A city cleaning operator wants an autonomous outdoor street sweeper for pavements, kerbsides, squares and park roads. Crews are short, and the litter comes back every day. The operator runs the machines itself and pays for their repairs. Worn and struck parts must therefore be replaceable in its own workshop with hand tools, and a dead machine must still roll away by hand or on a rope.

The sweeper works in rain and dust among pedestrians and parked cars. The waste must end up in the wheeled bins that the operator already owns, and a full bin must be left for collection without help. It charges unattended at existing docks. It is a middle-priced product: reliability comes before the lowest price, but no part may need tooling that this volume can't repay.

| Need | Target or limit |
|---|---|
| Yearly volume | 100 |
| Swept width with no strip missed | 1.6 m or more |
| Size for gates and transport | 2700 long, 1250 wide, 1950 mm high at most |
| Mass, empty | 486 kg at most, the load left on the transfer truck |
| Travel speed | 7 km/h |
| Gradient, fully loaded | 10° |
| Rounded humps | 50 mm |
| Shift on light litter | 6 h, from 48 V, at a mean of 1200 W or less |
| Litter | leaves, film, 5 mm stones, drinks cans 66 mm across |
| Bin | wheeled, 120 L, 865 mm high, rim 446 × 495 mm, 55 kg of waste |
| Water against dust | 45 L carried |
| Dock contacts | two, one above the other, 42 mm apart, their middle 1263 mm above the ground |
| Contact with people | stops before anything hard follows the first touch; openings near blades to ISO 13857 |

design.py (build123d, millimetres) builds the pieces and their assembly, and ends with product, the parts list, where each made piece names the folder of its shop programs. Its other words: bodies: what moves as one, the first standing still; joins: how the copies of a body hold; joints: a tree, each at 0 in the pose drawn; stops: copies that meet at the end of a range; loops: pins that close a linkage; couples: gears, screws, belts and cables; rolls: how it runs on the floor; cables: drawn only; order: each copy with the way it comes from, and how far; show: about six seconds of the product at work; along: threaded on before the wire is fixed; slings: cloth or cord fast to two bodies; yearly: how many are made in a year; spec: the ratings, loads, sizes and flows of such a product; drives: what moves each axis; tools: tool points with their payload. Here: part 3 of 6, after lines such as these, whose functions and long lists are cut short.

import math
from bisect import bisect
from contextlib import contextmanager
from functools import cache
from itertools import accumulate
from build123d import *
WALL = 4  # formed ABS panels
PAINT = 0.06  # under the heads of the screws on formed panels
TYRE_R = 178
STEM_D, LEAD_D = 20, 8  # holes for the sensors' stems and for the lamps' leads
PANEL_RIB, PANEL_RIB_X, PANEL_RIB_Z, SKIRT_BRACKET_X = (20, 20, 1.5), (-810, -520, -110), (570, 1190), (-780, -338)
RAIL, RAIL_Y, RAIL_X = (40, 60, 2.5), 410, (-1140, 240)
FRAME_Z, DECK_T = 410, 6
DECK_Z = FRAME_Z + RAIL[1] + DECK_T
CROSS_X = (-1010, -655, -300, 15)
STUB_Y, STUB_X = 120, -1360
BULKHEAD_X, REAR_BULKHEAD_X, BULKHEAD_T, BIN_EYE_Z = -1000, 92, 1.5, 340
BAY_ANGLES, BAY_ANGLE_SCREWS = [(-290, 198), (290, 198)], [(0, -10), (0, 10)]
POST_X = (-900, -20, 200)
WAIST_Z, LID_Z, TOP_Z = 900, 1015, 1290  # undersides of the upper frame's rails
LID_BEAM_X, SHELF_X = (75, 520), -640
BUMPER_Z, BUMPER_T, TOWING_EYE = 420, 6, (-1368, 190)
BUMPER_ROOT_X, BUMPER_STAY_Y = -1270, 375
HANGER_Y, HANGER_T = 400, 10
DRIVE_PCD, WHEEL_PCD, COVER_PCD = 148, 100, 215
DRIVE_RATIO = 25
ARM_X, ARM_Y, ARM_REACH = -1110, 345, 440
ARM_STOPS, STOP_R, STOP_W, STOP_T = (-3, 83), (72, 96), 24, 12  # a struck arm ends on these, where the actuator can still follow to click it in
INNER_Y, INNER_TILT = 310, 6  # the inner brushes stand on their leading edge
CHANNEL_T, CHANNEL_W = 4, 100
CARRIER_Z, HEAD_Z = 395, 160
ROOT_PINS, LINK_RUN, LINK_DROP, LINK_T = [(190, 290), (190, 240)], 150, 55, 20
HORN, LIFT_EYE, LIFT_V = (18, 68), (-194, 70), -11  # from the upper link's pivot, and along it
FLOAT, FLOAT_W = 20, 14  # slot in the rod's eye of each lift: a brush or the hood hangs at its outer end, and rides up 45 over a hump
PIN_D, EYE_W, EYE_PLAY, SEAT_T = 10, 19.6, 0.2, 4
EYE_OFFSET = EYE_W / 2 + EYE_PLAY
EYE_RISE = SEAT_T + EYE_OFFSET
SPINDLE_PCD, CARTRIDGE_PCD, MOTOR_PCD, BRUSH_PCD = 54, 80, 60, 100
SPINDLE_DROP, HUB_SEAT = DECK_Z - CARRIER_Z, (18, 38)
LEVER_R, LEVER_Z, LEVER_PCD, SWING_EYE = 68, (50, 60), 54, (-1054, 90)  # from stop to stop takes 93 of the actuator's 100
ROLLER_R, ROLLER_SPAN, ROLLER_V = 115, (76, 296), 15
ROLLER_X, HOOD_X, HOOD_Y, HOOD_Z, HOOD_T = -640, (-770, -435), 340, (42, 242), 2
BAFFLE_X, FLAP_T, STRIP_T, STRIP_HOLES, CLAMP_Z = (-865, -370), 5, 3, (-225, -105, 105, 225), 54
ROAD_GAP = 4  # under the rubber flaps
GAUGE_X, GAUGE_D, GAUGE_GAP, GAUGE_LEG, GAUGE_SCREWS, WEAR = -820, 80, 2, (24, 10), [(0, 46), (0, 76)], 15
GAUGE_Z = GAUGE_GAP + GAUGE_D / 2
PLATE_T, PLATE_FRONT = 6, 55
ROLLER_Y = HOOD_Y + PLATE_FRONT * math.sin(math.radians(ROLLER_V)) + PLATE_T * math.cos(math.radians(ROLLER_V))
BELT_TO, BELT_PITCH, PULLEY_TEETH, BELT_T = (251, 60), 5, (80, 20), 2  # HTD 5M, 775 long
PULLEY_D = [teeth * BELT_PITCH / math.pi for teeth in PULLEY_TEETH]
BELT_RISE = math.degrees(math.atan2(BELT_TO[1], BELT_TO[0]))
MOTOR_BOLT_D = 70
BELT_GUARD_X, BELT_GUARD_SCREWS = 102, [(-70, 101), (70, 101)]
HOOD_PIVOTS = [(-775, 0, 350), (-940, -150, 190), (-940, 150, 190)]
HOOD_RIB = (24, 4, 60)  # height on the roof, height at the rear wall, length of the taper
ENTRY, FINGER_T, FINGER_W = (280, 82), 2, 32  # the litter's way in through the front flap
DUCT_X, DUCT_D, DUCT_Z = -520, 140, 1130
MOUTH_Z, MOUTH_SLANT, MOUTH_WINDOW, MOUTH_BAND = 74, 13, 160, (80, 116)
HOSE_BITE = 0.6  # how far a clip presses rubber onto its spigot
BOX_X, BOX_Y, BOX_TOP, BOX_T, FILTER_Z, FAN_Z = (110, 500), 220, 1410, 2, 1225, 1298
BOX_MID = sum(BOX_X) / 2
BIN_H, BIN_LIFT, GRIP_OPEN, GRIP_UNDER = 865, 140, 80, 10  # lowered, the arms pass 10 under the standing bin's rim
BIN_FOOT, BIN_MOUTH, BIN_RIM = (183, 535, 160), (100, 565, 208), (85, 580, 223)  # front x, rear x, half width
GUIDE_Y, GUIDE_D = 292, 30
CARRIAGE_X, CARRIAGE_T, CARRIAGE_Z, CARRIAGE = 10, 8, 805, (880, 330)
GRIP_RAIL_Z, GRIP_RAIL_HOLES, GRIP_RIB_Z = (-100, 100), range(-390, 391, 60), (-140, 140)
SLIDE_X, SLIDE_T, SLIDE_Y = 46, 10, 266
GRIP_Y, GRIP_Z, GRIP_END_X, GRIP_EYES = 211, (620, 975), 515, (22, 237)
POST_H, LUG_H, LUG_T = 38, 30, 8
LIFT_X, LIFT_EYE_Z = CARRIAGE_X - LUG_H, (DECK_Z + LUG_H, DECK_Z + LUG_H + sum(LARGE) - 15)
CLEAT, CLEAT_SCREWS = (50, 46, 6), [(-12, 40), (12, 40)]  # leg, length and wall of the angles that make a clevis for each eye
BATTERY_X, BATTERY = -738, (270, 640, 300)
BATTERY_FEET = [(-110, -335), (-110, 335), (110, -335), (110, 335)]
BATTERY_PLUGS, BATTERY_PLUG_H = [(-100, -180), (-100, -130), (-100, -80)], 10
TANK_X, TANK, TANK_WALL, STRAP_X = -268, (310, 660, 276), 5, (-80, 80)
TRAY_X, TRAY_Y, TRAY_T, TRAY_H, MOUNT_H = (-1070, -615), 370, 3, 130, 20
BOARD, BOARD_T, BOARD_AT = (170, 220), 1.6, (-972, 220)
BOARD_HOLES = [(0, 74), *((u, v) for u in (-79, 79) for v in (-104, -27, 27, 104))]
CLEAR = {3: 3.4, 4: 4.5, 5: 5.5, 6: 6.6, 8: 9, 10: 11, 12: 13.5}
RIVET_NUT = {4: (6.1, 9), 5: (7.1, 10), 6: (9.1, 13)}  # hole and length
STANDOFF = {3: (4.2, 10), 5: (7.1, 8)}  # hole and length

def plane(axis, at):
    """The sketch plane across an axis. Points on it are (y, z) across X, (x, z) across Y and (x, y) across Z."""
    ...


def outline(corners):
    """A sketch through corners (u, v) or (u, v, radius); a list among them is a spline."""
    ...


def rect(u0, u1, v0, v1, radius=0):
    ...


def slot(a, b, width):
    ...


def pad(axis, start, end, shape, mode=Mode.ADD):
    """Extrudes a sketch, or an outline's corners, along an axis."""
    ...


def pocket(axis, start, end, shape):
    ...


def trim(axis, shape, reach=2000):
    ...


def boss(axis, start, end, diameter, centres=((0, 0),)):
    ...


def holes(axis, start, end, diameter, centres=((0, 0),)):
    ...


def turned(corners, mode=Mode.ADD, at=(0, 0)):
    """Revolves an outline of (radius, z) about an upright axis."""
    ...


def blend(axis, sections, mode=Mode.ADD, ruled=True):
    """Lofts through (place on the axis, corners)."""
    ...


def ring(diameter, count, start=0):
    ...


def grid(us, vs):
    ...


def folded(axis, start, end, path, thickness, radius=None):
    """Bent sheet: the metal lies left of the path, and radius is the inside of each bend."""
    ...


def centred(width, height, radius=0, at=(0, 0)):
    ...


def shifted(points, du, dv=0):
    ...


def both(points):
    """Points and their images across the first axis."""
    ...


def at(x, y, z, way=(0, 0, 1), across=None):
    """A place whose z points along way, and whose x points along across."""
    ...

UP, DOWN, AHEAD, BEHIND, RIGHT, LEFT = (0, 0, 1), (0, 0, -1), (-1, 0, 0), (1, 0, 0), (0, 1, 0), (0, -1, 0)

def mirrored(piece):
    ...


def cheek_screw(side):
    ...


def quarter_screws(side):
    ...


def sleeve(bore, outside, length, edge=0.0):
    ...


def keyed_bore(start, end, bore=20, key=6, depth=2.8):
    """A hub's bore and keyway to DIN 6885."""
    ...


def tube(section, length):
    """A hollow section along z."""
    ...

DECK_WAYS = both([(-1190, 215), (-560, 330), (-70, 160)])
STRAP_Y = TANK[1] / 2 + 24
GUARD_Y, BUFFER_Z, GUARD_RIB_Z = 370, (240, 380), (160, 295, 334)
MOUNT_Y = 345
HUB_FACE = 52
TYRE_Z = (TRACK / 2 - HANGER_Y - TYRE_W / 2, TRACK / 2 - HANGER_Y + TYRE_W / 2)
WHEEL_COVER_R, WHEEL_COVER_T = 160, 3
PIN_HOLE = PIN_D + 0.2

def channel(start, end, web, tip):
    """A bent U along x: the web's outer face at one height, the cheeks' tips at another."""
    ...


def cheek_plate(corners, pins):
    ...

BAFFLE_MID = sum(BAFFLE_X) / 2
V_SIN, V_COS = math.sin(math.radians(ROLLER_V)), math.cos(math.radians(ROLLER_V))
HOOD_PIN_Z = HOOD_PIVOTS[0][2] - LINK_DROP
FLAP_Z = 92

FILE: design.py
def make_roller_hood():
    with BuildPart() as cowl:
        low, high = HOOD_Z
        folded("X", *BAFFLE_X, [(HOOD_Y, low), (HOOD_Y, high), (-HOOD_Y, high), (-HOOD_Y, low)], HOOD_T)
        trim("Y", [(BAFFLE_X[0], low), (BAFFLE_X[1], low), (BAFFLE_X[1], 100, 10), (HOOD_X[1], 100, 10), (HOOD_X[1], 250), (HOOD_X[0], 250), (HOOD_X[0], 215, 10), (GAUGE_X - 12, 142, 10), (BAFFLE_X[0], 80, 10)])
        for x, z in shifted(GAUGE_SCREWS, GAUGE_X, GAUGE_Z):
            pocket("Y", -400, 400, slot((x, z), (x, z + WEAR), CLEAR[6]))
        holes("Y", -400, 400, 68, [(ROLLER_X + (ROLLER_Y - HOOD_Y + 1) * V_SIN / V_COS, ROLLER_R)])
        holes("Y", -400, 400, RIVET_NUT[5][0], [(BAFFLE_MID + u, CLAMP_Z) for u in STRIP_HOLES])
        holes("Z", high - HOOD_T, high, DUCT_D + 0.4, [(DUCT_X, 0)])
    return cowl.part


def make_hood_end():
    with BuildPart() as wall:
        half, top = HOOD_Y - HOOD_T, HOOD_Z[1] - HOOD_T
        pad("Z", -HOOD_T, 0, [(-half, ENTRY[1]), (half, ENTRY[1]), (half, top, 3), (-half, top, 3)])
        holes("Z", -HOOD_T, 0, RIVET_NUT[5][0], grid(STRIP_HOLES, [FLAP_Z]))
    return wall.part


def flap(length, clamp_z, notches=()):
    with BuildPart() as rubber:
        top = clamp_z + 10
        pad("Z", 0, FLAP_T, rect(-length / 2, length / 2, ROAD_GAP, top, 3))
        for u in STRIP_HOLES:
            pocket("Z", 0, FLAP_T, slot((u, clamp_z), (u, clamp_z - WEAR), CLEAR[5]))
        for u in notches:
            pocket("Z", 0, FLAP_T, centred(44, 2 * WEAR, 5, (u, top)))
    return rubber.part


def make_side_baffle():
    """One notch or the other passes the drive plate when it is set up."""
    return flap(BAFFLE_X[1] - BAFFLE_X[0], CLAMP_Z, (-65, 65))


def make_cross_flap():
    return flap(2 * HOOD_Y - 8, FLAP_Z)


def make_front_flap():
    """Open in the middle, where the side brushes lay the litter; beside that, fingers that a can bends back."""
    with BuildPart() as rubber:
        half = HOOD_Y - 4
        pad("Z", 0, FINGER_T, rect(-half, half, ROAD_GAP, FLAP_Z + 11, 3))
        pocket("Z", 0, FINGER_T, rect(-ENTRY[0] / 2, ENTRY[0] / 2, -20, ENTRY[1], 8))
        for y in range(ENTRY[0] // 2 + FINGER_W, half - FINGER_W // 2, FINGER_W):
            for side in (-1, 1):
                pocket("Z", 0, FINGER_T, slot((side * y, 0), (side * y, ENTRY[1]), 2))
        holes("Z", 0, FINGER_T, CLEAR[5], grid(STRIP_HOLES, [FLAP_Z]))
    return rubber.part


def make_clamp_strip():
    with BuildPart() as strip:
        pad("Z", 0, STRIP_T, centred(490, 20, 3))
        for u in STRIP_HOLES:
            pocket("Z", 0, STRIP_T, slot((u - 1.5, 0), (u + 1.5, 0), CLEAR[5]))
    return strip.part


def make_gauge_leg():
    with BuildPart() as leg:
        pad("Z", 0, GAUGE_LEG[1], slot((0, 0), GAUGE_SCREWS[1], GAUGE_LEG[0]))
        holes("Z", 0, GAUGE_LEG[1], 8)
        holes("Z", 0, GAUGE_LEG[1], 6, GAUGE_SCREWS)
    return leg.part


def make_gauge_wheel():
    with BuildPart() as wheel:
        turned(both([(PIN_D / 2 + 0.05, EYE_W / 2), (11, EYE_W / 2), (14, 5), (28, 5), (31, 9), (GAUGE_D / 2, 9, 7)]))
    return wheel.part


def make_drive_plate():
    with BuildPart() as plate:
        through = (-PLATE_T / 2, PLATE_T / 2)
        pad("Z", *through, [(-PLATE_FRONT, -49), (BELT_TO[0] + 50, -49, 15), (BELT_TO[0] + 50, 112, 15), (-PLATE_FRONT, 112)])
        holes("Z", *through, 62.4)
        holes("Z", *through, 6, ring(CARTRIDGE_PCD, 4, 45))
        holes("Z", *through, 5, shifted(BELT_GUARD_SCREWS, BELT_GUARD_X))
        for (u, v), width in [(BELT_TO, 40.4), *((p, CLEAR[6]) for p in shifted(ring(MOTOR_BOLT_D, 4, BELT_RISE), *BELT_TO))]:
            pocket("Z", *through, slot((u - 2.5, v), (u + 2.5, v), width))  # the motor slides to tension the belt
    return plate.part


def make_drive_gusset():
    with BuildPart() as gusset:
        slope = V_SIN / V_COS
        pad("Z", -PLATE_T / 2, PLATE_T / 2, [(40, 0), (215, 0), (215, 215 * slope), (40, 40 * slope)])
    return gusset.part


def make_suction_mouth():
    """It reaches down between the rollers' inner ends; a can passes under its front lip."""
    with BuildPart() as mouth:
        top, slant = HOOD_Z[1] + 45 - MOUTH_Z, DUCT_D * math.tan(math.radians(MOUTH_SLANT))
        turned(rect(DUCT_D / 2 - 2, DUCT_D / 2, -slant, top))
        trim("Y", [(-DUCT_D, slant), (DUCT_D, -slant), (DUCT_D, top), (-DUCT_D, top)])
    return mouth.part


SKIRT_GAP = 10  # degrees between the ends of the mouth's skirt


def make_mouth_skirt():
    """Wrapped round the mouth, it scrapes up the rollers' windrow, and lets air in from the front only."""
    with BuildPart() as skirt:
        turned(rect(DUCT_D / 2 - HOSE_BITE, HOSE_R - HOSE_BITE, ROAD_GAP, MOUTH_BAND[1]))
        for angle, top in zip((MOUTH_WINDOW, SKIRT_GAP), MOUTH_BAND):
            pocket("Z", 0, top, [(0, 0), *both([(-DUCT_D, DUCT_D * math.tan(math.radians(angle / 2)))])])
    return skirt.part


def make_box_spigot():
    return sleeve(DUCT_D - 4, DUCT_D, 48)


def make_deck_spigot():
    return sleeve(DUCT_D - 4, DUCT_D, 100)


def make_hood_clevis():
    with BuildPart() as bracket:
        web = HOOD_Z[1] - HOOD_PIN_Z
        channel(-20, 20, web, 17)
        trim("Y", [(-20, web), (20, web), (20, 17, 15), (-20, 17, 15)])
        holes("Y", -CHANNEL_W, CHANNEL_W, PIN_HOLE)
    return bracket.part


def make_hood_lug():
    """It ribs the hood's front wall, and from wall to wall the roof that the roller unit hangs by. A driver reaches the hose clip over its low tail."""
    (x, _, z), (high, low, taper) = HOOD_PIVOTS[1], HOOD_RIB
    (wall, rear), roof = (end - x - LINK_RUN for end in HOOD_X), HOOD_Z[1] - z + LINK_DROP
    rib = [(wall, roof), (rear, roof), (rear, roof + low), (rear - taper, roof + high, 30), (0, roof + high, 10)]
    return cheek_plate([(-18, -18, 15), (wall, -18), *rib, (-18, 30, 15)], [(0, 0)])


def make_link_hanger():
    x, _, z = HOOD_PIVOTS[1]
    wall, member, deck = BULKHEAD_X + BULKHEAD_T - x, CROSS_X[0] + RAIL[0] / 2 - x, DECK_Z - DECK_T - z
    with BuildPart() as hanger:
        add(cheek_plate([(member, deck), (member, FRAME_Z - z), (wall, FRAME_Z - z), (wall, -17), (16, -17, 15), (35, deck)], [(0, 0)]))
        holes("Z", 0, CHANNEL_T, 22, [(HOOD_PIVOTS[0][0] + LIFT_EYE[0] - x, HOOD_PIVOTS[0][2] + LIFT_EYE[1] - z)])  # the actuator's pin passes here
    return hanger.part


def make_lift_hanger():
    end, deck = LIFT_EYE[0] - 18, DECK_Z - DECK_T - HOOD_PIVOTS[0][2]
    return cheek_plate([(end, deck), (end, 52, 12), (-50, 52, 15), (-20, -17, 15), (20, -17, 15), (20, deck)], [(0, 0), LIFT_EYE])


def make_main_roller():
    with BuildPart() as roller:
        start, end = (-z for z in ROLLER_SPAN)
        boss("Z", end, start, 96)
        for k in range(10):
            extrude((plane("Z", end) * outline(both([(ROLLER_R - 0.5, 9), (45, 4)]))).rotate(Axis.Z, 36 * k + 18), start - end, dir=UP)
        holes("Z", -SPINDLE_DROP, start, 70.2)
        holes("Z", end, -SPINDLE_DROP - 8, 82)
        boss("Z", -SPINDLE_DROP, start, 8, ring(SPINDLE_PCD, 2))
        boss("Z", -SPINDLE_DROP - 18, -SPINDLE_DROP, 24)
        holes("Z", -SPINDLE_DROP - 18, -SPINDLE_DROP, 8)
    return roller.part


def make_roller_motor():
    with BuildPart() as motor:
        turned([(7.1, 3), (20, 3), (20, 0), (43, 0), (43, -150, 5), (30, -150), (30, -170, 4), (0, -170), (0, -130.2), (25, -130.2), (25, -19.8), (7.1, -19.8)])
        holes("Z", -14, 0, 6, ring(MOTOR_BOLT_D, 4))
    return motor.part


ROTOR_END, MOTOR_KEY = PLATE_T + HUB_SEAT[1] - 0.5, (14, 5, 2.3)  # bore, width and depth to DIN 6885


def make_roller_rotor():
    with BuildPart() as rotor:
        seat = PLATE_T + HUB_SEAT[0]
        turned([(0, ROTOR_END), (6.4, ROTOR_END), (6.99, ROTOR_END - 0.6), (6.99, seat), (9, seat), (9, 3.2), (7, 3.2), (7, -20), (24, -20), (24, -130), (0, -130)])
        pad("X", 4, 9, slot((0, seat + 4), (0, ROTOR_END - 4), 4.96))
        holes("Z", ROTOR_END - 12.5, ROTOR_END, 5)
    return rotor.part


def make_roller_pulley():
    """Without flanges, so that the belt slides on."""
    with BuildPart() as wheel:
        boss("Z", *HUB_SEAT, PULLEY_D[0])
        keyed_bore(*HUB_SEAT)
    return wheel.part


def make_motor_pulley():
    with BuildPart() as wheel:
        r, (low, high) = PULLEY_D[1] / 2, HUB_SEAT
        turned([(0, low), (r + 3, low), (r + 3, low + 2), (r, low + 2), (r, high - 2), (r + 3, high - 2), (r + 3, high), (0, high)])
        keyed_bore(*HUB_SEAT, *MOTOR_KEY)
    return wheel.part


def make_belt_guard():
    with BuildPart() as guard:
        folded("X", -170, 170, [(-71, 10), (-71, 52), (83, 52), (83, 0), (112, 0)], 1.5)
        trim("Y", [(-95, -5), (95, -5), (95, 9.5, 2), (180, 9.5), (180, 60), (-180, 60), (-180, 9.5), (-95, 9.5, 2)])
        folded("Y", -67, 79, [(-174, 10), (-174, 52), (174, 52), (174, 10)], 1.5)
        holes("Z", 0, 2, CLEAR[5], BELT_GUARD_SCREWS)
        holes("Z", 50, 55, 16, [(-BELT_GUARD_X, 0), (BELT_GUARD_X, 0)])  # the roller's draw bolt comes out here, on either side of the machine
    return guard.part


def make_belt():
    span = math.hypot(*BELT_TO)
    touch = Vector(1, 0).rotate(Axis.Z, math.degrees(math.acos((PULLEY_D[0] - PULLEY_D[1]) / 2 / span)))
    with BuildPart() as belt:
        with BuildSketch():
            for grow, mode in ((BELT_T, Mode.ADD), (0, Mode.SUBTRACT)):
                big, small = (d / 2 + grow for d in PULLEY_D)
                a, b = touch * big, Vector(span, 0) + touch * small
                with BuildLine():
                    Line(a, b)
                    ThreePointArc(b, (span + small, 0), (b.X, -b.Y))
                    Line((b.X, -b.Y), (a.X, -a.Y))
                    ThreePointArc((a.X, -a.Y), (-big, 0), a)
                make_face(mode=mode)
        extrude(amount=7.5, both=True)
    return belt.part


# ---------------------------------------------------------------- hoses, dust box, filter and fan
LOWER_HOSE_Z = (HOOD_Z[1], DECK_Z - DECK_T)
HOSE_R, CUFF = DUCT_D / 2 + 3, 13
FILTER, FILTER_LIP, FILTER_BAR_Z, PLEATS = (350, 346, 86), 6, 96, 64  # 3.2 m2
SEAL_T, SEAL_SHUT, SEAL_W = 8, 5.5, 10  # the foam under the filter: free, squeezed, width
WEDGE_H, WEDGE_T = (20, 10), 8  # two wedges press the filter down on it with 400 N, and go in with 90 N each
WEDGE_Z, WEDGE_L = FILTER_Z + SEAL_SHUT + FILTER_LIP, BOX_X[1] - BOX_T - BOX_X[0]
DEFLECTOR_Z, SCREEN_T, SCREEN_SLOT = FILTER_Z - 12, 1.5, (8, 10)  # width and pitch
FILTER_BORE, GUIDE_W = (FILTER[0] - 16, FILTER[1] - 16), BOX_Y - BOX_T - FILTER[1] / 2 - 1.5
# The filter is a drawer: its door faces forward, under the top cover
DOOR, DOORWAY, DOOR_SCREWS, DOOR_LEAD = (218, 1208, 1410), rect(-187, 187, FILTER_Z, 1388), grid((-203, 203), (1255, 1357)), (150, 1352)
FILL_EYE = (230, 1040)  # it looks across the dust box just over the bin's rim, ahead of the deflector
FAN_SCREWS = grid((-50, 50), (-150, 168))
FAN_OUTLET, EXHAUST, EXHAUST_L = (150, 80, 58), (140, 100, 2), 160
GRILLE_SLOT, GRILLE_T = (43, 11), 3
FRONT_WALL_T = 3
DOOR_X = BOX_X[0] + FRONT_WALL_T - STANDOFF[5][1]

def corrugated(bore, crest, length, cuff, folds):
    """A hose or gaiter along z, with a plain cuff at each end."""
    r, step = bore / 2, (length - 2 * cuff) / folds / 2
    wave = [(r + (crest / 2 - r - 3) * (k % 2), cuff + k * step) for k in range(2 * folds + 1)]
    with BuildPart() as hose:
        turned([(r, 0), *wave, (r, length), (r + 3, length), *shifted(wave[::-1], 3), (r + 3, 0)])
    return hose.part


def make_lower_hose():
    return corrugated(DUCT_D, DUCT_D + 22, LOWER_HOSE_Z[1] - LOWER_HOSE_Z[0], CUFF, 12)


def make_upper_hose():
    with BuildPart() as hose:
        with BuildLine():
            FilletPolyline((DUCT_X, 0, DECK_Z + 14), (DUCT_X, 0, DUCT_Z), (BOX_X[0] - 12, 0, DUCT_Z), radius=240)
        with BuildSketch(Plane.XY.offset(DECK_Z + 14)), Locations((DUCT_X, 0)):
            Circle(HOSE_R)
            Circle(DUCT_D / 2 - 0.3, mode=Mode.SUBTRACT)  # stretched over its spigots
        sweep()
    return hose.part


def make_hose_clip():
    with BuildPart() as clip:
        turned(rect(HOSE_R - HOSE_BITE, HOSE_R - HOSE_BITE + 0.8, -6, 6))
        pad("Y", -12, 12, centred(10, 12, 3, (HOSE_R + 5.3, 0)))
    return clip.part


def make_bin_lid():
    with BuildPart() as plate:
        pad("Z", -3, 0, rect(LID_BEAM_X[0] - 10, 588, -226, 226, 10))
        pocket("Z", -3, 0, rect(BOX_X[0] + 15, BOX_X[1] - 10, 25 - BOX_Y, BOX_Y - 25, 25))
    return plate.part


def make_bin_gasket():
    with BuildPart() as gasket:
        front, rear, half = BIN_RIM
        pad("Z", -10, 0, rect(front, rear, -half, half, 45))
        pocket("Z", -10, 0, rect(front + 20, rear - 20, 20 - half, half - 20, 25))
    return gasket.part


def make_dust_box():
    with BuildPart() as box:
        front = BOX_X[0] + FRONT_WALL_T
        folded("Z", LID_Z, BOX_TOP, [(front, -BOX_Y), (BOX_X[1], -BOX_Y), (BOX_X[1], BOX_Y), (front, BOX_Y)], BOX_T)
        holes("Y", -BOX_Y, BOX_T - BOX_Y, DUCT_D, [(BOX_MID, FAN_Z)])
        holes("Y", -BOX_Y, BOX_T - BOX_Y, RIVET_NUT[6][0], [(BOX_MID + v, FAN_Z - u) for u, v in FAN_SCREWS])
        holes("Y", BOX_Y - BOX_T, BOX_Y, STEM_D, [FILL_EYE])
    return box.part


def make_dust_box_front():
    with BuildPart() as wall:
        through = (BOX_X[0], BOX_X[0] + FRONT_WALL_T)
        pad("X", *through, rect(-BOX_Y, BOX_Y, LID_Z, BOX_TOP))
        holes("X", *through, DUCT_D - 4, [(0, DUCT_Z)])
        pocket("X", *through, DOORWAY)
        holes("X", *through, STANDOFF[5][0], DOOR_SCREWS)
    return wall.part


def make_deflector():
    with BuildPart() as plate:
        folded("Y", -150, 150, [(BOX_X[0] + FRONT_WALL_T, DEFLECTOR_Z), (230, DEFLECTOR_Z), (320, DEFLECTOR_Z - 90), (320, 1040)], SCREEN_T)
    return plate.part


def make_leaf_screen():
    """From wall to wall under the filter. The air meets its 0.2 m2 at 1 m/s, or 1.6 for grit; leaves and film drop off its steep flanks whenever the fan stops."""
    top = DEFLECTOR_Z + SCREEN_T
    path = [(BOX_X[0] + FRONT_WALL_T, top), (330, top), (414, 1020), (BOX_X[1] - BOX_T, top)]
    with BuildPart() as screen:
        folded("Y", BOX_T - BOX_Y, BOX_Y - BOX_T, path, SCREEN_T)
        for a, b, rows in zip([(228, top), *path[1:]], path[1:], (1, 2, 2)):
            start, end = (Vector(x, 0, z) for x, z in (a, b))
            step = (math.dist(a, b) - 24) / rows
            flank = Plane((start + end) / 2, end - start, (end - start).cross(Vector(RIGHT)))
            with Locations(flank), GridLocations(step, SCREEN_SLOT[1], rows, 42):
                Box(step - 4, SCREEN_SLOT[0], 4 * SCREEN_T, mode=Mode.SUBTRACT)
        with Locations(flank), Locations(both([(math.dist(a, b) / 2, BOX_Y - BOX_T)])):  # clear of the box's bends
            Box(16, 6, 4 * SCREEN_T, mode=Mode.SUBTRACT)
    return screen.part


def make_filter_ledge():
    with BuildPart() as ledge:
        pad("Z", -3, 0, rect(BOX_X[0] + FRONT_WALL_T, BOX_X[1] - BOX_T, BOX_T - BOX_Y, BOX_Y - BOX_T, 2))
        pocket("Z", -3, 0, centred(*FILTER_BORE, 10, (BOX_MID, 0)))
    return ledge.part


def make_filter_guide():
    """It slopes like the wedge that runs under it."""
    with BuildPart() as guide:
        pad("Z", 0, BOX_T, centred(FILTER[0] - 40, GUIDE_W, 2))
    return guide.part


def make_filter_wedge():
    """It goes in until it meets the rear wall, and is pulled out by its head."""
    with BuildPart() as wedge:
        high, low = WEDGE_H
        pad("Y", -WEDGE_T / 2, WEDGE_T / 2, [(0, 0), (WEDGE_L, 0, 3), (WEDGE_L, low, 3), (0, high)])
        pad("Y", -WEDGE_T / 2, WEDGE_T / 2, [(0, 0), (14, 0), (14, 50, 5), (0, 50, 5)])
    return wedge.part


def make_filter_gasket():
    with BuildPart() as gasket:
        pad("Z", -SEAL_T, 0, centred(*(size + 2 * SEAL_W + 4 for size in FILTER_BORE), 14))
        pocket("Z", -SEAL_T, 0, centred(*(size + 4 for size in FILTER_BORE), 4))
    return gasket.part


def make_dust_box_top():
    with BuildPart() as top:
        pad("Z", 0, BOX_T, rect(*BOX_X, -BOX_Y, BOX_Y, 4))
    return top.part


def make_dust_box_gasket():
    """Closed-cell foam, which 800 N squeeze from 7 to the standoffs' 5. Its sill also bears on the filter's lip and on the wedges."""
    with BuildPart() as gasket:
        half, low, high = DOOR
        pad("Z", 0, 7, rect(-half, half, low + 6, high - 6, 6))
        pocket("Z", 0, 7, rect(DOORWAY[0][0] - 1, DOORWAY[1][0] + 1, WEDGE_Z + 12, DOORWAY[2][1] + 1, 2))
        holes("Z", 0, 7, 8, DOOR_SCREWS)
    return gasket.part


def make_dust_box_cover():
    with BuildPart() as door:
        half, low, high = DOOR
        folded("X", -half, half, [(low, 22), (low, 0), (high, 0), (high, 22)], FRONT_WALL_T)
        holes("Z", 0, FRONT_WALL_T, CLEAR[5], DOOR_SCREWS)
        holes("Z", 0, FRONT_WALL_T, 16, [DOOR_LEAD])
    return door.part


def make_thumb_screw():
    with BuildPart() as screw:
        turned([(0, -10), (2, -10), (2.5, -9.5), (2.5, 0), (5, 0), (5, 7.5), (10, 7.5), (10, 11.5, 0.5), (0, 11.5)])
    return screw.part


def make_filter():
    with BuildPart() as panel:
        length, width, height = FILTER
        track = width / 2 + WEDGE_T + 1
        pad("Z", 0, FILTER_LIP + 4, rect(BOX_X[0] - BOX_MID, BOX_X[1] - BOX_T - BOX_MID, -185, 185, 2))
        pocket("X", -length, length, rect(-track, track, FILTER_LIP, height))
        pad("Z", FILTER_LIP, height, centred(length, width, 4))
        pocket("Z", 0, height, centred(*FILTER_BORE))
        pleats = [((FILTER_BORE[0] + 2) * (k / PLEATS - 1) / 2, 1 + 74 * (k % 2)) for k in range(2 * PLEATS + 1)]
        with BuildSketch(Plane.XZ):
            Polygon(*pleats, *shifted(pleats[::-1], 0, 10), align=None)
        extrude(amount=FILTER_BORE[1] / 2 + 1, both=True)
        pad("Z", height, FILTER_BAR_Z, centred(50, width))
        pad("X", -length / 2 - 18, -length / 2, rect(-50, 50, 50, 56))  # pull
        holes("Z", height, FILTER_BAR_Z, 5, both([(0, 52)]))
    return panel.part


def make_shaker_motor():
    with BuildPart() as motor:
        pad("Z", 0, 5, centred(44, 120, 5))
        pad("Y", -42, 42, [(-18, 4), (18, 4), (26, 56, 20), (-26, 56, 20)])
        holes("Y", -42, 42, 8.2, [(0, 32)])
        holes("Y", -20.2, 20.2, 36, [(0, 32)])
        holes("Z", 0, 5, CLEAR[5], both([(0, 52)]))
    return motor.part


def make_shaker_weight():
    with BuildPart() as rotor:
        boss("Y", -29.8, 29.8, 8)
        boss("Y", -20, 20, 22, [(0, -5)])
    return rotor.part


def make_fan_housing():
    """z points away from the dust box; the outlet faces x, which is downward."""
    with BuildPart() as scroll:
        mouth, *centre = FAN_OUTLET
        neck = [size - 2 * EXHAUST[2] - 0.2 for size in EXHAUST[:2]]
        low, high = centre[1] - neck[1] / 2, centre[1] + neck[1] / 2
        pad("Z", 0, 5, rect(-62, 62, -162, 180, 10))
        boss("Z", 0, low, DUCT_D + 20)
        boss("Z", low, high, 268, [(-2, 12)])
        pad("X", 0, mouth + 25, centred(*neck, 2, centre))
        turned([(0, high), (66, high), (66, 170, 8), (0, 170)])
        holes("Z", low + 3, high - 3, 262, [(-2, 12)])
        pocket("X", 3, mouth + 25, centred(neck[0] - 6, neck[1] - 6, 0, centre))
        holes("Z", 0, low + 3, DUCT_D - 4)
        holes("Z", high - 3, 160, 14.2)
        holes("Z", 117.8, 158.2, 82)
        holes("Z", 0, 5, CLEAR[6], FAN_SCREWS)
    return scroll.part


def make_fan_impeller():
    with BuildPart() as wheel:
        turned([(0, 80), (16, 80), (20, 94), (112, 94), (112, 97), (7, 97), (7, 118), (40, 118), (40, 158), (0, 158)])
        with Locations((0, 0, 57)), PolarLocations(89, 12):
            Box(50, 2, 76, rotation=(0, 0, 35))
        turned(rect(68, 112, 17, 20))
    return wheel.part


def make_exhaust_duct():
    """It leads the fan's air out of the body, down into the open bay behind the slotted cheek."""
    with BuildPart() as duct:
        tube(EXHAUST, EXHAUST_L)
    return duct.part


def make_exhaust_grille():
    """ISO 13857, table 5: slots up to 12 wide may lie 100 from the blades, and these lie 200 from them."""
    with BuildPart() as grille:
        length, width = GRILLE_SLOT
        pad("Z", 0, GRILLE_T, centred(EXHAUST[0] + 4, EXHAUST[1] + 4, 4))
        with BuildSketch(), GridLocations(length + GRILLE_T, width + GRILLE_T, 3, 7):
            RectangleRounded(length, width, 2)
        extrude(amount=GRILLE_T, mode=Mode.SUBTRACT)
    return grille.part


# ---------------------------------------------------------------- bin and handler
def bin_section(z, inset=0):
    front, rear, half = (a + (b - a) * z / BIN_H for a, b in zip(BIN_FOOT, BIN_MOUTH))
    return rect(front + inset, rear - inset, inset - half, half - inset, 30 - inset)


BIN_AXLE = (480, 95)


def make_bin():
    with BuildPart() as tub:
        blend("Z", [(z, bin_section(z)) for z in (0, BIN_H)])
        pad("Z", BIN_H - 30, BIN_H, rect(*BIN_RIM[:2], -BIN_RIM[2], BIN_RIM[2], 45))
        for y in (-164, 156):
            pad("Y", y, y + 8, [(558, 790), (610, 820, 30), (656, 878, 10), (634, 898, 10), (600, 860), (558, 860)])
        boss("Y", -160, 160, 24, [(634, 876)])
        blend("Z", [(z, bin_section(z, 4)) for z in (5, BIN_H + 1)], Mode.SUBTRACT)
        boss("Y", -231, 231, 22, [BIN_AXLE])
    return tub.part


def make_bin_wheel():
    with BuildPart() as wheel:
        turned(both([(11, 20), (22, 20), (26, 12), (80, 12), (84, 20), (BIN_AXLE[1], 20, 9)]))
    return wheel.part


GUIDE_SCREWS, BLOCK_SCREWS = grid((-29, 29), (-29, 29)), grid((-13, 13), (-13, 13))
GUIDE_BLOCK_L, GUIDE_FACE, COLLAR = 72, 30, 12
GUIDE_END = GRIP_RAIL_Z[1] + GUIDE_BLOCK_L / 2


def make_guide_rod():
    with BuildPart() as rod:
        boss("Z", 0, LID_Z - DECK_Z, GUIDE_D)
        holes("Z", 0, 20, 8)
        holes("Z", LID_Z - DECK_Z - 20, LID_Z - DECK_Z, 8)
    return rod.part


def make_guide_block():
    with BuildPart() as block:
        pad("Z", -GUIDE_BLOCK_L / 2, GUIDE_BLOCK_L / 2, both([(GUIDE_FACE, 39), (-14, 39), (-29.5, 20)]))
        holes("Z", -GUIDE_BLOCK_L, GUIDE_BLOCK_L, GUIDE_D + 0.06)
        holes("X", GUIDE_FACE - 18, GUIDE_FACE, 8, GUIDE_SCREWS)
    return block.part


def make_gaiter_collar():
    return sleeve(GUIDE_D + 1.5, 42, COLLAR, 0.5)


def make_lower_gaiter():
    return corrugated(41, 56, CARRIAGE_Z - GUIDE_END - DECK_Z, COLLAR, 14)


def make_upper_gaiter():
    return corrugated(41, 56, LID_Z - CARRIAGE_Z - GUIDE_END, COLLAR, 8)


def make_carriage():
    with BuildPart() as plate:
        through = (0, CARRIAGE_T)
        (half, top), eye = (size / 2 for size in CARRIAGE), LIFT_EYE_Z[1] - CARRIAGE_Z
        pad("Z", *through, [(u, v, 10) for v, u in both([(-top, half), (top, half), (top, 100), (eye + 27, 70)])])
        for y in (-140, 140):
            pocket("Z", *through, centred(170, 130, 20, (y, 0)))
        holes("Z", *through, CLEAR[8], [*(p for block in grid((-GUIDE_Y, GUIDE_Y), GRIP_RAIL_Z) for p in shifted(GUIDE_SCREWS, *block)), (-GRIP_EYES[0], 0), (GRIP_EYES[0], 0), *((y, eye + z) for z, y in both(CLEAT_SCREWS))])
        holes("Z", *through, 4, grid(GRIP_RAIL_HOLES, GRIP_RAIL_Z))
    return plate.part


def make_lift_cleat():
    with BuildPart() as cleat:
        leg, length, wall = CLEAT
        pad("X", -length / 2, length / 2, [(0, 0), (leg, 0), (leg, wall), (wall, wall), (wall, leg), (0, leg)])
        holes("Y", 0, wall, PIN_HOLE, [(0, LUG_H)])
        holes("Z", 0, wall, CLEAR[8], shifted(CLEAT_SCREWS, 0, -EYE_OFFSET))
    return cleat.part


def make_grip_rail():
    with BuildPart() as rail:
        pad("X", -400, 400, [(-7.5, 0), (7.5, 0), (7.5, 6), (5.5, 9), (7.5, 12), (7.5, 15), (-7.5, 15), (-7.5, 12), (-5.5, 9), (-7.5, 6)])
        holes("Z", 0, 15, CLEAR[4], grid(GRIP_RAIL_HOLES, [0]))
        holes("Z", 9.7, 15, 7.5, grid(GRIP_RAIL_HOLES, [0]))
    return rail.part


def make_grip_block():
    with BuildPart() as block:
        pad("X", -30.5, 30.5, rect(-17, 17, 4.3, 28))
        pocket("X", -31, 31, [(-7.55, 0), (7.55, 0), (7.55, 6), (5.56, 9), (7.55, 12), (7.55, 15.05), (-7.55, 15.05), (-7.55, 12), (-5.56, 9), (-7.55, 6)])
        holes("Z", 23, 28, 4, BLOCK_SCREWS)
    return block.part


def make_grip_slide():
    with BuildPart() as plate:
        pad("Z", 0, SLIDE_T, rect(GRIP_Y - 6 - SLIDE_Y, 55, -150, 150, 5))
        holes("Z", 0, SLIDE_T, CLEAR[4], [p for z in GRIP_RAIL_Z for p in shifted(BLOCK_SCREWS, 18, z)])
        holes("Z", 0, SLIDE_T, 8, [(GRIP_EYES[1] - SLIDE_Y, 0)])
    return plate.part


@cache
def make_right_grip_arm():
    with BuildPart() as arm:
        root = SLIDE_X + SLIDE_T
        folded("Z", *GRIP_Z, [(root, GRIP_Y), (GRIP_END_X, GRIP_Y), (GRIP_END_X, GRIP_Y + 48)], 4)
        through = (GRIP_Y, GRIP_Y + 4)
        pocket("Y", *through, [(root, GRIP_Z[0]), (110, GRIP_Z[0]), (root, GRIP_Z[0] + 35)])
        pocket("Y", *through, slot((root - 20, CARRIAGE_Z), (root + EYE_RISE + 2, CARRIAGE_Z), 30))
        for k in range(5):
            pocket("Y", *through, slot((462, 936 - 57 * k), (342, 874 - 57 * k), 32))
        pocket("Y", *through, slot((462, 651), (438, 639), 32))
        holes("Y", *through, CLEAR[6], grid([492], (645, 790, 950)))
        for z in (GRIP_Z[0] + 25, GRIP_Z[0] + 200):
            pocket("X", GRIP_END_X - 4, GRIP_END_X, slot((GRIP_Y + 31, z), (GRIP_Y + 31, z + 140), 16))
    return arm.part


def make_left_grip_arm():
    return mirrored(make_right_grip_arm())


def make_grip_rib():
    with BuildPart() as rib:
        root, face = SLIDE_X + SLIDE_T, GRIP_Y + 4
        pad("Z", -2, 2, [(root, face), (320, face), (320, face + 10), (root, face + 90)])
    return rib.part


def make_grip_finger():
    with BuildPart() as finger:
        pad("Z", -3, 3, rect(110, 590, 140, GRIP_Y + 36, 12))
        pocket("Z", -5, 5, bin_section(GRIP_Z[0] - BIN_LIFT, -5))
    return finger.part


def make_grip_pad():
    """It stands proud of the finger, and takes up 5 mm in the bin's size."""
    with BuildPart() as rubber:
        pad("Z", -5, 5, rect(110, 590, 140, GRIP_Y - 1, 12))
        pocket("Z", -5, 5, bin_section(GRIP_Z[0] - BIN_LIFT))
    return rubber.part


def make_grip_bellows():
    with BuildPart() as bellows:
        start, end, high = SLIDE_Y + 55, CARRIAGE[0] / 2 - 4, SLIDE_X + SLIDE_T - CARRIAGE_X - CARRIAGE_T
        pleats = [(start + 2 + (end - start - 4) * k / 20, high - 14 * (k % 2)) for k in range(21)]
        pad("Y", -135, 135, [(start, high - 10), (start, high), *pleats, (end, high), (end, 0), (end - 12, 0), (end - 12, 2), (end - 2, 2), *shifted(pleats[::-1], 0, -3), (start + 2, high - 10)])
    return bellows.part


# ---------------------------------------------------------------- supply, water and electronics
def make_battery():
    with BuildPart() as battery:
        pad("Z", 0, BATTERY[2], centred(*BATTERY[:2], 10))
        pad("Z", BATTERY[2] - 30, BATTERY[2] - 24, centred(BATTERY[0] + 8, BATTERY[1] + 8, 12))
        pad("Z", 0, 5, centred(260, BATTERY[1] + 56, 6))
        holes("Z", 0, 5, CLEAR[6], BATTERY_FEET)
        boss("Z", BATTERY[2], BATTERY[2] + BATTERY_PLUG_H, 28, BATTERY_PLUGS)
    return battery.part


FILLER_AT, OUTLET_AT, VENT_AT = (0, 250), (-110, 250), (0, -250)
TAIL_H, FILLER_BORE, TAIL_BORE = 30, 19, 9
LEVEL_AT, DRAIN_AT, PORT_THREAD, PORT_H, PORT_HOLE = (0, 60), (68, -225), (20, 1.5), 14, 22
NECK_AT, NECK_THREAD, NECK_H, NECK_BORE = (0, -150), (110, 4), 22, 100  # a hand goes in


def tank_body(inset):
    """Drafted 2 degrees from the parting at half height."""
    length, width, height = TANK
    with BuildPart(mode=Mode.PRIVATE) as body:
        narrow = (height / 2 - inset) * math.tan(math.radians(2))
        blend("Z", [(z, centred(length - 2 * gap, width - 2 * gap, 40 - gap)) for z, gap in ((inset, inset + narrow), (height / 2, inset), (height - inset, inset + narrow))])
        fillet([e for k in (0, -1) for e in body.faces().sort_by(Axis.Z)[k].edges()], 14 - inset)
    return body.part


def make_water_tank():
    with BuildPart() as tank:
        add(tank_body(0))
        add(tank_body(TANK_WALL), mode=Mode.SUBTRACT)
        holes("Z", TANK[2] - 8, TANK[2], FILLER_BORE, [FILLER_AT])
        holes("Z", TANK[2] - 8, TANK[2], TAIL_BORE, [OUTLET_AT, VENT_AT])
        holes("Z", TANK[2] - 8, TANK[2], NECK_BORE, [NECK_AT])
        holes("Z", TANK[2] - 8, TANK[2], PORT_HOLE, [LEVEL_AT])
        holes("Z", 0, 8, PORT_HOLE, [DRAIN_AT])
    return tank.part


def hose_tail(bore, diameter, dip=0):
    with BuildPart() as tail:
        r = diameter / 2
        turned([(0, 0), (r + 8, 0), (r + 8, 4), (r, 4), (r, TAIL_H - 8), (r + 0.8, TAIL_H - 8), (r - 0.4, TAIL_H), (0, TAIL_H)])
        if dip:
            boss("Z", -dip, 0, TAIL_BORE - 0.5)
        holes("Z", -dip, TAIL_H, bore)
    return tail.part


def make_filler_tail():
    return hose_tail(FILLER_BORE, 25)


def make_overflow_tail():
    return hose_tail(TAIL_BORE, 12)


def make_dip_tube():
    return hose_tail(6, 9, TANK[2] - TANK_WALL - 5)


def make_tank_port():
    with BuildPart() as port:
        turned([(0, 0), (22, 0), (22, 4), (16, 4), (16, PORT_H), (0, PORT_H)])
        holes("Z", 0, PORT_H, PORT_THREAD[0])
    return port.part


def port_plug():
    boss("Z", -12, 0, PORT_THREAD[0])
    boss("Z", 0, 3, 32)
    pad("Z", 3, 12, ring(25.4, 6))


def make_drain_plug():
    with BuildPart() as stopper:
        port_plug()
    return stopper.part


def make_level_switch():
    """Its float passes the port, and drops with 5 L left."""
    with BuildPart() as switch:
        port_plug()
        end = TANK_WALL + 10 - TANK[2] - PORT_H
        boss("Z", end, 0, 8)
        boss("Z", end + 3, end + 28, 17)
    return switch.part


def make_tank_neck():
    with BuildPart() as neck:
        bore, r = NECK_BORE / 2, NECK_THREAD[0] / 2
        turned([(bore, 0), (r + 7, 0), (r + 7, 4), (r, 4), (r, NECK_H), (bore, NECK_H)])
    return neck.part


def make_tank_cap():
    with BuildPart() as cap:
        r = NECK_THREAD[0] / 2
        turned([(0, 0), (r, 0), (r, -14), (r + 5, -14), (r + 5, 4, 2), (0, 4)])
        pad("Z", 4, 16, slot((-40, 0), (40, 0), 10))
    return cap.part


def make_tank_stop():
    with BuildPart() as stop:
        pad("Z", 0, 3, [(-80, 0), (80, 0), (80, 30, 8), (-80, 30, 8)])
    return stop.part


def make_tank_strap():
    with BuildPart() as strap:
        half, top = TANK[1] / 2 + 0.5, TANK[2]
        folded("X", -15, 15, [(-STRAP_Y - 14, 0), (-half, 0), (-half, top), (half, top), (half, 0), (STRAP_Y + 14, 0)], 2)
        holes("Z", 0, 2, CLEAR[6], both([(0, STRAP_Y)]))
    return strap.part


PUMP_PORTS = [(-18, 43), (-18, 62), (18, 52)]  # two outlets and the inlet


def make_water_pump():
    with BuildPart() as pump:
        pad("Z", 0, 6, centred(100, 60, 6))
        boss("Y", -70, 30, 60, [(0, 34)])
        pad("Y", 30, 75, centred(70, 62, 12, (0, 37)))
        boss("Z", 68, 84, 10, PUMP_PORTS)
        holes("Z", 0, 6, CLEAR[5], [(-42, 0), (42, 0)])
    return pump.part


def make_speaker():
    with BuildPart() as horn:
        pad("Z", 0, 6, centred(100, 40, 6))
        turned([(0, 6), (26, 6), (26, 40), (34, 85), (31, 85), (18, 44), (0, 44)])
        holes("Z", 0, 6, CLEAR[5], [(-42, 0), (42, 0)])
    return horn.part


def make_isolating_mount():
    with BuildPart() as mount:
        boss("Z", 0, MOUNT_H, 22)
        boss("Z", -15, 0, 6)
        holes("Z", MOUNT_H - 11, MOUNT_H, 6)
    return mount.part


# Units on the electronics tray: length, width, height, fins, sockets (columns, rows, pitch), places
UNITS = {"Navigation computer": (150, 180, 84, 9, (11, 4, 15.5), [(-965, 12)]),
         "Servo driver": (140, 44, 80, 3, (2, 3, 18), [(-715, y) for y in (-280, -232, -184, -136, -88)]),
         "Brush driver": (120, 60, 46, 4, (3, 2, 17), [(-715, 32), (-715, 98)]),
         "Converter": (120, 60, 46, 4, (3, 2, 17), [(-715, 164), (-715, 230)]),
         "Contactor": (60, 56, 70, 0, (2, 2, 22), [(-735, -336), (-975, -332), (-735, -32), (-735, 310)]),
         "Fuse box": (130, 96, 118, 0, (4, 5, 22), [(-965, -250)]),
         "Safety relay": (100, 45, 110, 0, (2, 7, 14), [(-965, -175)]),
         "Release relay": (76, 24, 86, 0, (1, 5, 14), [(-965, 350)]),
         "Positioning unit": (110, 66, 36, 0, (3, 1, 17), [(-965, -115)])}
SLOT_X, SLOT, SOCKET_DEPTH = -839, (54, 690), 4  # the opening for the cables
TRAY_SCREWS, TRAY_TOP = grid((-250, 250), [TRAY_H - 14]), TRAY_H + 4
# A fan blows 60 m3/h of filtered air through the box from end to end: its 120 W warm that by 6 K
BREATHERS, BREATHER_D, BREATHER_SCREWS = {"Filter fan": (-780, 250), "Exit filter": (-780, -250)}, 112, grid((-50, 50), (-74, 74))


def unit_sockets(name):
    columns, rows, pitch = UNITS[name][4]
    return [(pitch * (k - (columns - 1) / 2), 18 + pitch * row) for row in range(rows) for k in range(columns)]


def make_unit(name):
    """Its keyed sockets are in the end that faces x."""
    length, width, height, fins, (_, _, pitch), _ = UNITS[name]
    with BuildPart() as unit:
        pad("Z", 0, 3, centred(length + 28, min(width, 40), 3))
        pad("Z", 0, height, centred(length, width, 4))
        for k in range(fins):
            pocket("Z", height - 8, height, centred(length - 60, width / fins / 2, 0, (0, width * ((k + 0.5) / fins - 0.5))))
        holes("Z", 0, 3, CLEAR[4], [(-length / 2 - 8, 0), (length / 2 + 8, 0)])
        with BuildSketch(plane("X", length / 2)), Locations(*unit_sockets(name)):
            half = pitch / 2 - 2
            add(outline([(-half, -half), (half, -half), (half, half - 3), (half - 3, half), (-half, half)]))
        extrude(amount=-SOCKET_DEPTH, mode=Mode.SUBTRACT)
    return unit.part


def make_electronics_tray():
    with BuildPart() as tray:
        folded("Y", -TRAY_Y, TRAY_Y, [(TRAY_X[0], TRAY_H), (TRAY_X[0], 0), (TRAY_X[1], 0), (TRAY_X[1], TRAY_H)], TRAY_T, 4)
        holes("Z", 0, TRAY_T, CLEAR[6], both(grid((POST_X[0], SHELF_X), [MOUNT_Y])))
        holes("Z", 0, TRAY_T, RIVET_NUT[4][0], [(x + s * (length / 2 + 8), y) for length, *_, places in UNITS.values() for x, y in places for s in (-1, 1)])
        holes("Z", 0, TRAY_T, STANDOFF[3][0], shifted(BOARD_HOLES, *BOARD_AT))
        pocket("Z", 0, TRAY_T, centred(*SLOT, 12, (SLOT_X, 0)))
        holes("X", -1200, -500, RIVET_NUT[5][0], TRAY_SCREWS)
    return tray.part


def make_grommet_strip():
    with BuildPart() as strip:
        for low, high, lip in ((-22, -2, 0), (-2, 0, 2), (0, TRAY_T, 0), (TRAY_T, TRAY_T + 2, 4)):
            pad("Z", low, high, centred(SLOT[0] + 2 * lip, SLOT[1] + 2 * lip, 12 + lip))
        pocket("Z", -19, TRAY_T + 2, centred(SLOT[0] - 6, SLOT[1] - 6, 9))
        pocket("Z", -22, -19, centred(16, SLOT[1] - 12, 7))
    return strip.part


def make_tray_end():
    with BuildPart() as wall:
        pad("Y", -TRAY_T / 2, TRAY_T / 2, [(TRAY_X[0] + TRAY_T, TRAY_T, 4.2), (TRAY_X[1] - TRAY_T, TRAY_T, 4.2), (TRAY_X[1] - TRAY_T, TRAY_H), (TRAY_X[0] + TRAY_T, TRAY_H)])
    return wall.part


def make_tray_seal():
    with BuildPart() as seal:
        pad("Z", TRAY_H, TRAY_H + 2.5, rect(*TRAY_X, -TRAY_Y, TRAY_Y))
        pocket("Z", TRAY_H, TRAY_H + 3, rect(TRAY_X[0] + 6, TRAY_X[1] - 6, 6 - TRAY_Y, TRAY_Y - 6))
    return seal.part


def make_electronics_lid():
    with BuildPart() as lid:
        front, rear, top = TRAY_X[0] - 2, TRAY_X[1] + 2, TRAY_TOP
        folded("Y", -TRAY_Y, TRAY_Y, [(rear, top - 32), (rear, top), (front, top), (front, top - 32)], 2)
        holes("X", -1200, -500, CLEAR[5], TRAY_SCREWS)
        for centre in BREATHERS.values():
            holes("Z", top - 2, top, BREATHER_D, [centre])
            holes("Z", top - 2, top, RIVET_NUT[5][0], shifted(BREATHER_SCREWS, *centre))
    return lid.part


def make_breather(fan=False):
    """A hood with louvres in its sides."""
    with BuildPart() as cowl:
        pad("Z", 0, 3, centred(132, 164, 6))
        pad("Z", 0, 64, centred(128, 128, 8))
        pad("Z", 64, 67, centred(140, 132, 8))
        holes("Z", 0, 3, CLEAR[5], BREATHER_SCREWS)
        holes("Z", 0, 30, BREATHER_D)
        pocket("Z", 30, 64, centred(120, 120, 4))
        for axis, z in grid("XY", (38, 48, 58)):
            pocket(axis, -70, 70, centred(104, 7, 0, (0, z)))
        if fan:
            boss("Z", 0, 28, 44)
            for size in ((BREATHER_D + 2, 5), (5, BREATHER_D + 2)):
                pad("Z", 0, 3, centred(*size))
    return cowl.part


def make_standoff(size):
    return sleeve(size, *STANDOFF[size])


def make_controller_board():
    with BuildPart() as board:
        pad("Z", 0, BOARD_T, centred(*BOARD))
        holes("Z", 0, BOARD_T, 3.2, BOARD_HOLES)
    return board.part


# ---------------------------------------------------------------- the build: each copy's place, body and join, in the order of assembly
PLACES, BODIES, ORDER = {}, {"frame": []}, []
JOINS, JOINTS, STOPS, LOOPS, COUPLES, DRIVES, SLINGS = [], [], [], [], [], [], []
HERE = Location()
SCREWS = {**{f"Screw M{d}x{n}": (f"ISO4762 M{d}x{n}", n) for d, n in ((3, 6), (4, 12), (4, 14), (4, 16), (5, 12), (5, 20), (5, 50), (6, 8), (6, 12), (6, 16), (8, 12), (8, 20), (8, 25), (8, 140), (10, 20), (10, 35), (10, 65), (12, 20))},
          **{f"Button screw M{d}x{n}": (f"ISO7380 M{d}x{n}", n) for d, n in ((4, 8), (5, 8), (5, 12), (5, 16), (5, 20))},
          **{f"Tapping screw 4.2x{n}": (f"TAPPING 4.2x{n}", n) for n in (13, 25)}, "Shoulder screw": (None, 33), "Thumb screw": (None, 10),
          **{f"Countersunk screw M5x{n}": (f"ISO10642 M5x{n}", n) for n in (16, 25)}}


def heading(place, way=UP):
    return [round(v, 6) for v in (place * Pos(*way)).position - place.position]


def spot(place, point=(0, 0, 0)):
    return [round(v, 3) for v in (place * Pos(*point)).position]


def put(piece, places=HERE, body="frame", way=None, travel=150, path=None, **joins):
    """Fits copies of a piece. Each comes along its own z unless a way is given; weld=, glue= or press= name what it is joined to."""
    names, steps = [], {}
    for place in places if isinstance(places, list) else [places]:
        PLACES.setdefault(piece, []).append(place)
        names.append(name := f"{piece}-{len(PLACES[piece])}")
        BODIES.setdefault(body, []).append(name)
        steps.setdefault(tuple(way or heading(place)), []).append(name)
        JOINS.extend([name, other, kind] for kind, others in joins.items() for other in (others if isinstance(others, list) else [others]))
    ORDER.extend({"put": copies, **({"path": path} if path else {"from": list(side), "travel": travel})} for side, copies in steps.items())
    return names if isinstance(places, list) else names[0]


def fasten(screw, place, points=((0, 0),), z=0, body="frame", flip=False, travel=None, then=()):
    """Screws whose heads bear at z on a place; all that go into metal have a locking patch. then: the further moves by which they leave a narrow room."""
    places, travel = [place * Pos(u, v, z) * Rot(180 * flip, 0, 0) for u, v in points], travel or SCREWS[screw][-1] + 12
    return put(screw, places, body, travel=travel, path=then and [heading(places[0], (0, 0, travel)), *then])


def set_nuts(size, grip, place, points, sheet, body="frame"):
    """Rivet nuts, set after coating."""
    put(f"Rivet nut M{size} grip {grip}", [place * Pos(*p) for p in points], body, travel=20, crimp=sheet)


def seat(eye, body="frame"):
    """The hardened washer that a shoulder screw is drawn down on."""
    put("Seat washer", eye * Pos(0, 0, -EYE_RISE), body, travel=30)


@contextmanager
def bench(name, way=UP, travel=400, path=None):
    """What is fitted inside this block is built aside and goes in as one."""
    start = len(ORDER)
    yield
    ORDER[start:] = [{"group": name, "steps": ORDER[start:]}, {"put": ["@" + name], **({"path": path} if path else {"from": list(way), "travel": travel})}]


@contextmanager
def as_one():
    """The parts of a bought unit come in one step."""
    start = len(ORDER)
    yield
    ORDER[start:] = [{**ORDER[start], "put": [name for step in ORDER[start:] for name in step["put"]]}]


def joint(name, on, place, axis, limits=None, kind="hinge", moves=None, **words):
    JOINTS.append({"name": name, "type": kind, "on": on, "moves": moves or name, "at": spot(place), "axis": list(axis), **({"range": list(limits)} if limits else {}), **words})


def drive(name, by, rated, peak, speed, **words):
    DRIVES.append({"joint": name, "by": list(by), "rated": rated, "peak": peak, "speed": speed, **words})


def bearing(race, place, outer, inner, way, seat):
    with as_one():
        put(f"{race} outer ring", place, outer, way, 60, press=seat)
        return put(f"{race} inner ring", place, inner, way)


def actuator(size, rear, front, pin, bodies, way, travel=150, path=None):
    """A linear actuator between two eyes, whose pins lie along pin."""
    along = (front.position - rear.position).normalized()
    with as_one():
        return [put(f"{size} actuator {part}", at(*eye.position, along, Vector(pin).cross(along)), body, way, travel, path) for part, eye, body in zip(("body", "rod"), (rear, front), bodies)]


def strut(name, size, rear, front, pin, on, moves, way, travel=150):
    """An actuator that swings on its eyes as it works."""
    bodies = (f"{name} actuator", f"{name} rod")
    joint(bodies[0], on, rear, pin, (-25, 25))
    joint(bodies[1], bodies[0], front, (front.position - rear.position).normalized(), STROKES[size], "slide")
    parts, eye = actuator(size, rear, front, pin, bodies, way, travel), bodies[1]
    if size == "Small":
        put("Float bush", front * Pos(0, 0, -EYE_W / 2), eye := f"{name} float", way, 40)
        joint(eye, bodies[1], front, (rear.position - front.position).normalized(), (0, FLOAT), "slide", holds_by="load")  # the road lifts it
    LOOPS.append({"between": [eye, moves], "at": spot(front), "axis": list(pin)})
    return parts


STROKES = {"Small": (-37, 13), "Medium": (-44, 55), "Large": (-9, 165)}


def quarter_bracket(side, screw, holder, turn=0):
    """Welds a bracket behind one of a quarter panel's screws, and tells where its rivet nut goes."""
    place = quarter_screws(side)[screw] * Pos(0, 0, -WALL) * Rot(0, 0, turn)
    return 5, 3, place, [(0, 0)], put("Quarter bracket", place, weld=holder)


BIN_EYE = at(REAR_BULKHEAD_X + BULKHEAD_T, 0, BIN_EYE_Z, BEHIND)

def build_chassis():
    middle, under = FRAME_Z + RAIL[1] / 2, DECK_Z - DECK_T
    deck = put("Deck", Pos(0, 0, DECK_Z))  # MIG welded upside down in a jig
    rails = put("Side rail", [at(RAIL_X[0], s * RAIL_Y, middle, BEHIND) for s in (-1, 1)], way=DOWN, weld=deck)
    members = put("Cross member", [at(x, RAIL[0] / 2 - RAIL_Y, middle, RIGHT) for x in CROSS_X], way=DOWN, weld=[deck, *rails])
    stubs = put("Nose member", [at(STUB_X, s * STUB_Y, middle, BEHIND) for s in (-1, 1)], way=DOWN, weld=[deck, members[0]])
    bumper = put("Bumper plate", way=AHEAD, weld=stubs)
    for s in (-1, 1):
        eye = put("Towing eye", at(TOWING_EYE[0], s * TOWING_EYE[1], BUMPER_Z - BUMPER_T / 2, BEHIND), way=DOWN, weld=bumper)
        put("Bumper web", Pos(0, s * TOWING_EYE[1], 0), path=[[120, 0, 0], [0, 0, -150]], weld=[deck, bumper, eye])
        put("Bumper stay", Pos(0, s * BUMPER_STAY_Y, 0), way=(0, s, 0), weld=[deck, bumper])
        put("Swing stop", Pos(ARM_X, s * ARM_Y, FRAME_Z - STOP_T / 2) * Rot(180 * (s < 0), 0, 0), way=DOWN, weld=members[0])
    put("Deck spigot", Pos(DUCT_X, 0, under - 46), way=DOWN, weld=deck)
    put("Tank stop", [at(TANK_X + s * (TANK[0] / 2 - 3.4), 0, DECK_Z, (s, 0, 0), (0, s, 0)) for s in (-1, 1)], way=UP, weld=deck)
    put("Lift hanger", cheek_places(Pos(*HOOD_PIVOTS[0])), way=DOWN, weld=deck)
    webs = put("Link hanger", [place for pivot in HOOD_PIVOTS[1:] for place in cheek_places(Pos(*pivot))], way=DOWN, weld=[deck, members[0]])
    put("Carrier pad", [Pos(CROSS_X[1], s * INNER_Y, CARRIER_Z) for s in (-1, 1)], way=DOWN, weld=members[1])
    put("Front bulkhead", Pos(BULKHEAD_X, 0, 0), way=DOWN, weld=[members[0], *webs])
    hangers = [put("Drive hanger", at(0, s * (HANGER_Y - HANGER_T / 2) + HANGER_T / 2, TYRE_R, LEFT), way=DOWN, weld=rail) for s, rail in zip((-1, 1), rails)]
    bulkhead = put("Rear bulkhead", at(REAR_BULKHEAD_X, 0, 0, BEHIND), weld=hangers)
    guards = [put("Wheel guard", Pos(RAIL_X[1] - 10, s * GUARD_Y, 0), way=DOWN, weld=rail) for s, rail in zip((-1, 1), rails)]
    for s, guard in zip((-1, 1), guards):
        put("Guard rib", [at(RAIL_X[1] - 10, s * GUARD_Y, z, BEHIND) for z in GUARD_RIB_Z], weld=guard)
    put("Grommet", [Pos(*p, DECK_Z) for p in DECK_WAYS], travel=40)
    for y, z in BAY_ANGLES:
        put("Bay angle", place := at(REAR_BULKHEAD_X + BULKHEAD_T, y, z, BEHIND))
        fasten("Button screw M5x12", place, BAY_ANGLE_SCREWS, 3)
        put("Nut M5", [place * Pos(*p, -BULKHEAD_T) * Rot(180, 0, 0) for p in BAY_ANGLE_SCREWS], travel=30)
    for s, guard in zip((-1, 1), guards):
        set_nuts(*quarter_bracket(s, 0, guard))
        set_nuts(5, 3, face := at(RAIL_X[1] - 10, s * GUARD_Y, 0, BEHIND), points := grid([0], BUFFER_Z), guard)
        put("Buffer", [face * Pos(*p) for p in points])
        fasten("Screw M5x20", face, points, 8)
    for s, rail in zip((-1, 1), rails):
        set_nuts(5, RAIL[2], at(0, s * RAIL_Y, FRAME_Z, DOWN), grid(SKIRT_BRACKET_X, [0]), rail)
        set_nuts(5, 3, place := cheek_screw(s) * Pos(0, 0, -WALL), [(0, 0)], put("Cheek tab", place, way=BEHIND, weld=rail))
    put("Swing post", [Pos(*p, DECK_Z) for p in both([SWING_EYE])])
    fasten("Screw M8x20", HERE, both([SWING_EYE]), under, flip=True)
    put("Ultrasonic unit", BIN_EYE, glue=bulkhead)  # it finds the bin


def build_rear_drive(name, side):
    place, wheel, rotor = at(0, side * HANGER_Y, TYRE_R, (0, side, 0)), f"{name} wheel", f"{name} drive rotor"
    with as_one():
        put("Drive reducer", place, travel=450)
        motor, _, _ = (put(piece, place) for piece in ("Drive motor", "Drive brake", "Drive encoder"))
        hub, shaft = put("Drive hub", place, wheel), put("Drive rotor", place, rotor)
    fasten("Screw M10x20", place, ring(DRIVE_PCD, 6, 30), 10)
    with as_one():
        put("Rear rim", place, wheel)
        put("Rear tyre", place, wheel)
    fasten("Screw M12x20", place, ring(WHEEL_PCD, 5), HUB_FACE + 7, wheel)
    put("Wheel cover", place * Pos(0, 0, TYRE_Z[1] + 1), wheel)
    fasten("Button screw M5x12", place, ring(COVER_PCD, 5), TYRE_Z[1] + 1 + WHEEL_COVER_T + PAINT, wheel)
    joint(wheel, "frame", place, LEFT)
    joint(rotor, "frame", place, LEFT)
    COUPLES.append({"follows": rotor, "drive": wheel, "ratio": DRIVE_RATIO, "between": [shaft, hub], "unit": True})
    drive(wheel, (motor, shaft), 72, 180, 720, brake=True)  # 1 kW, 3.2 N m at 3000 rpm
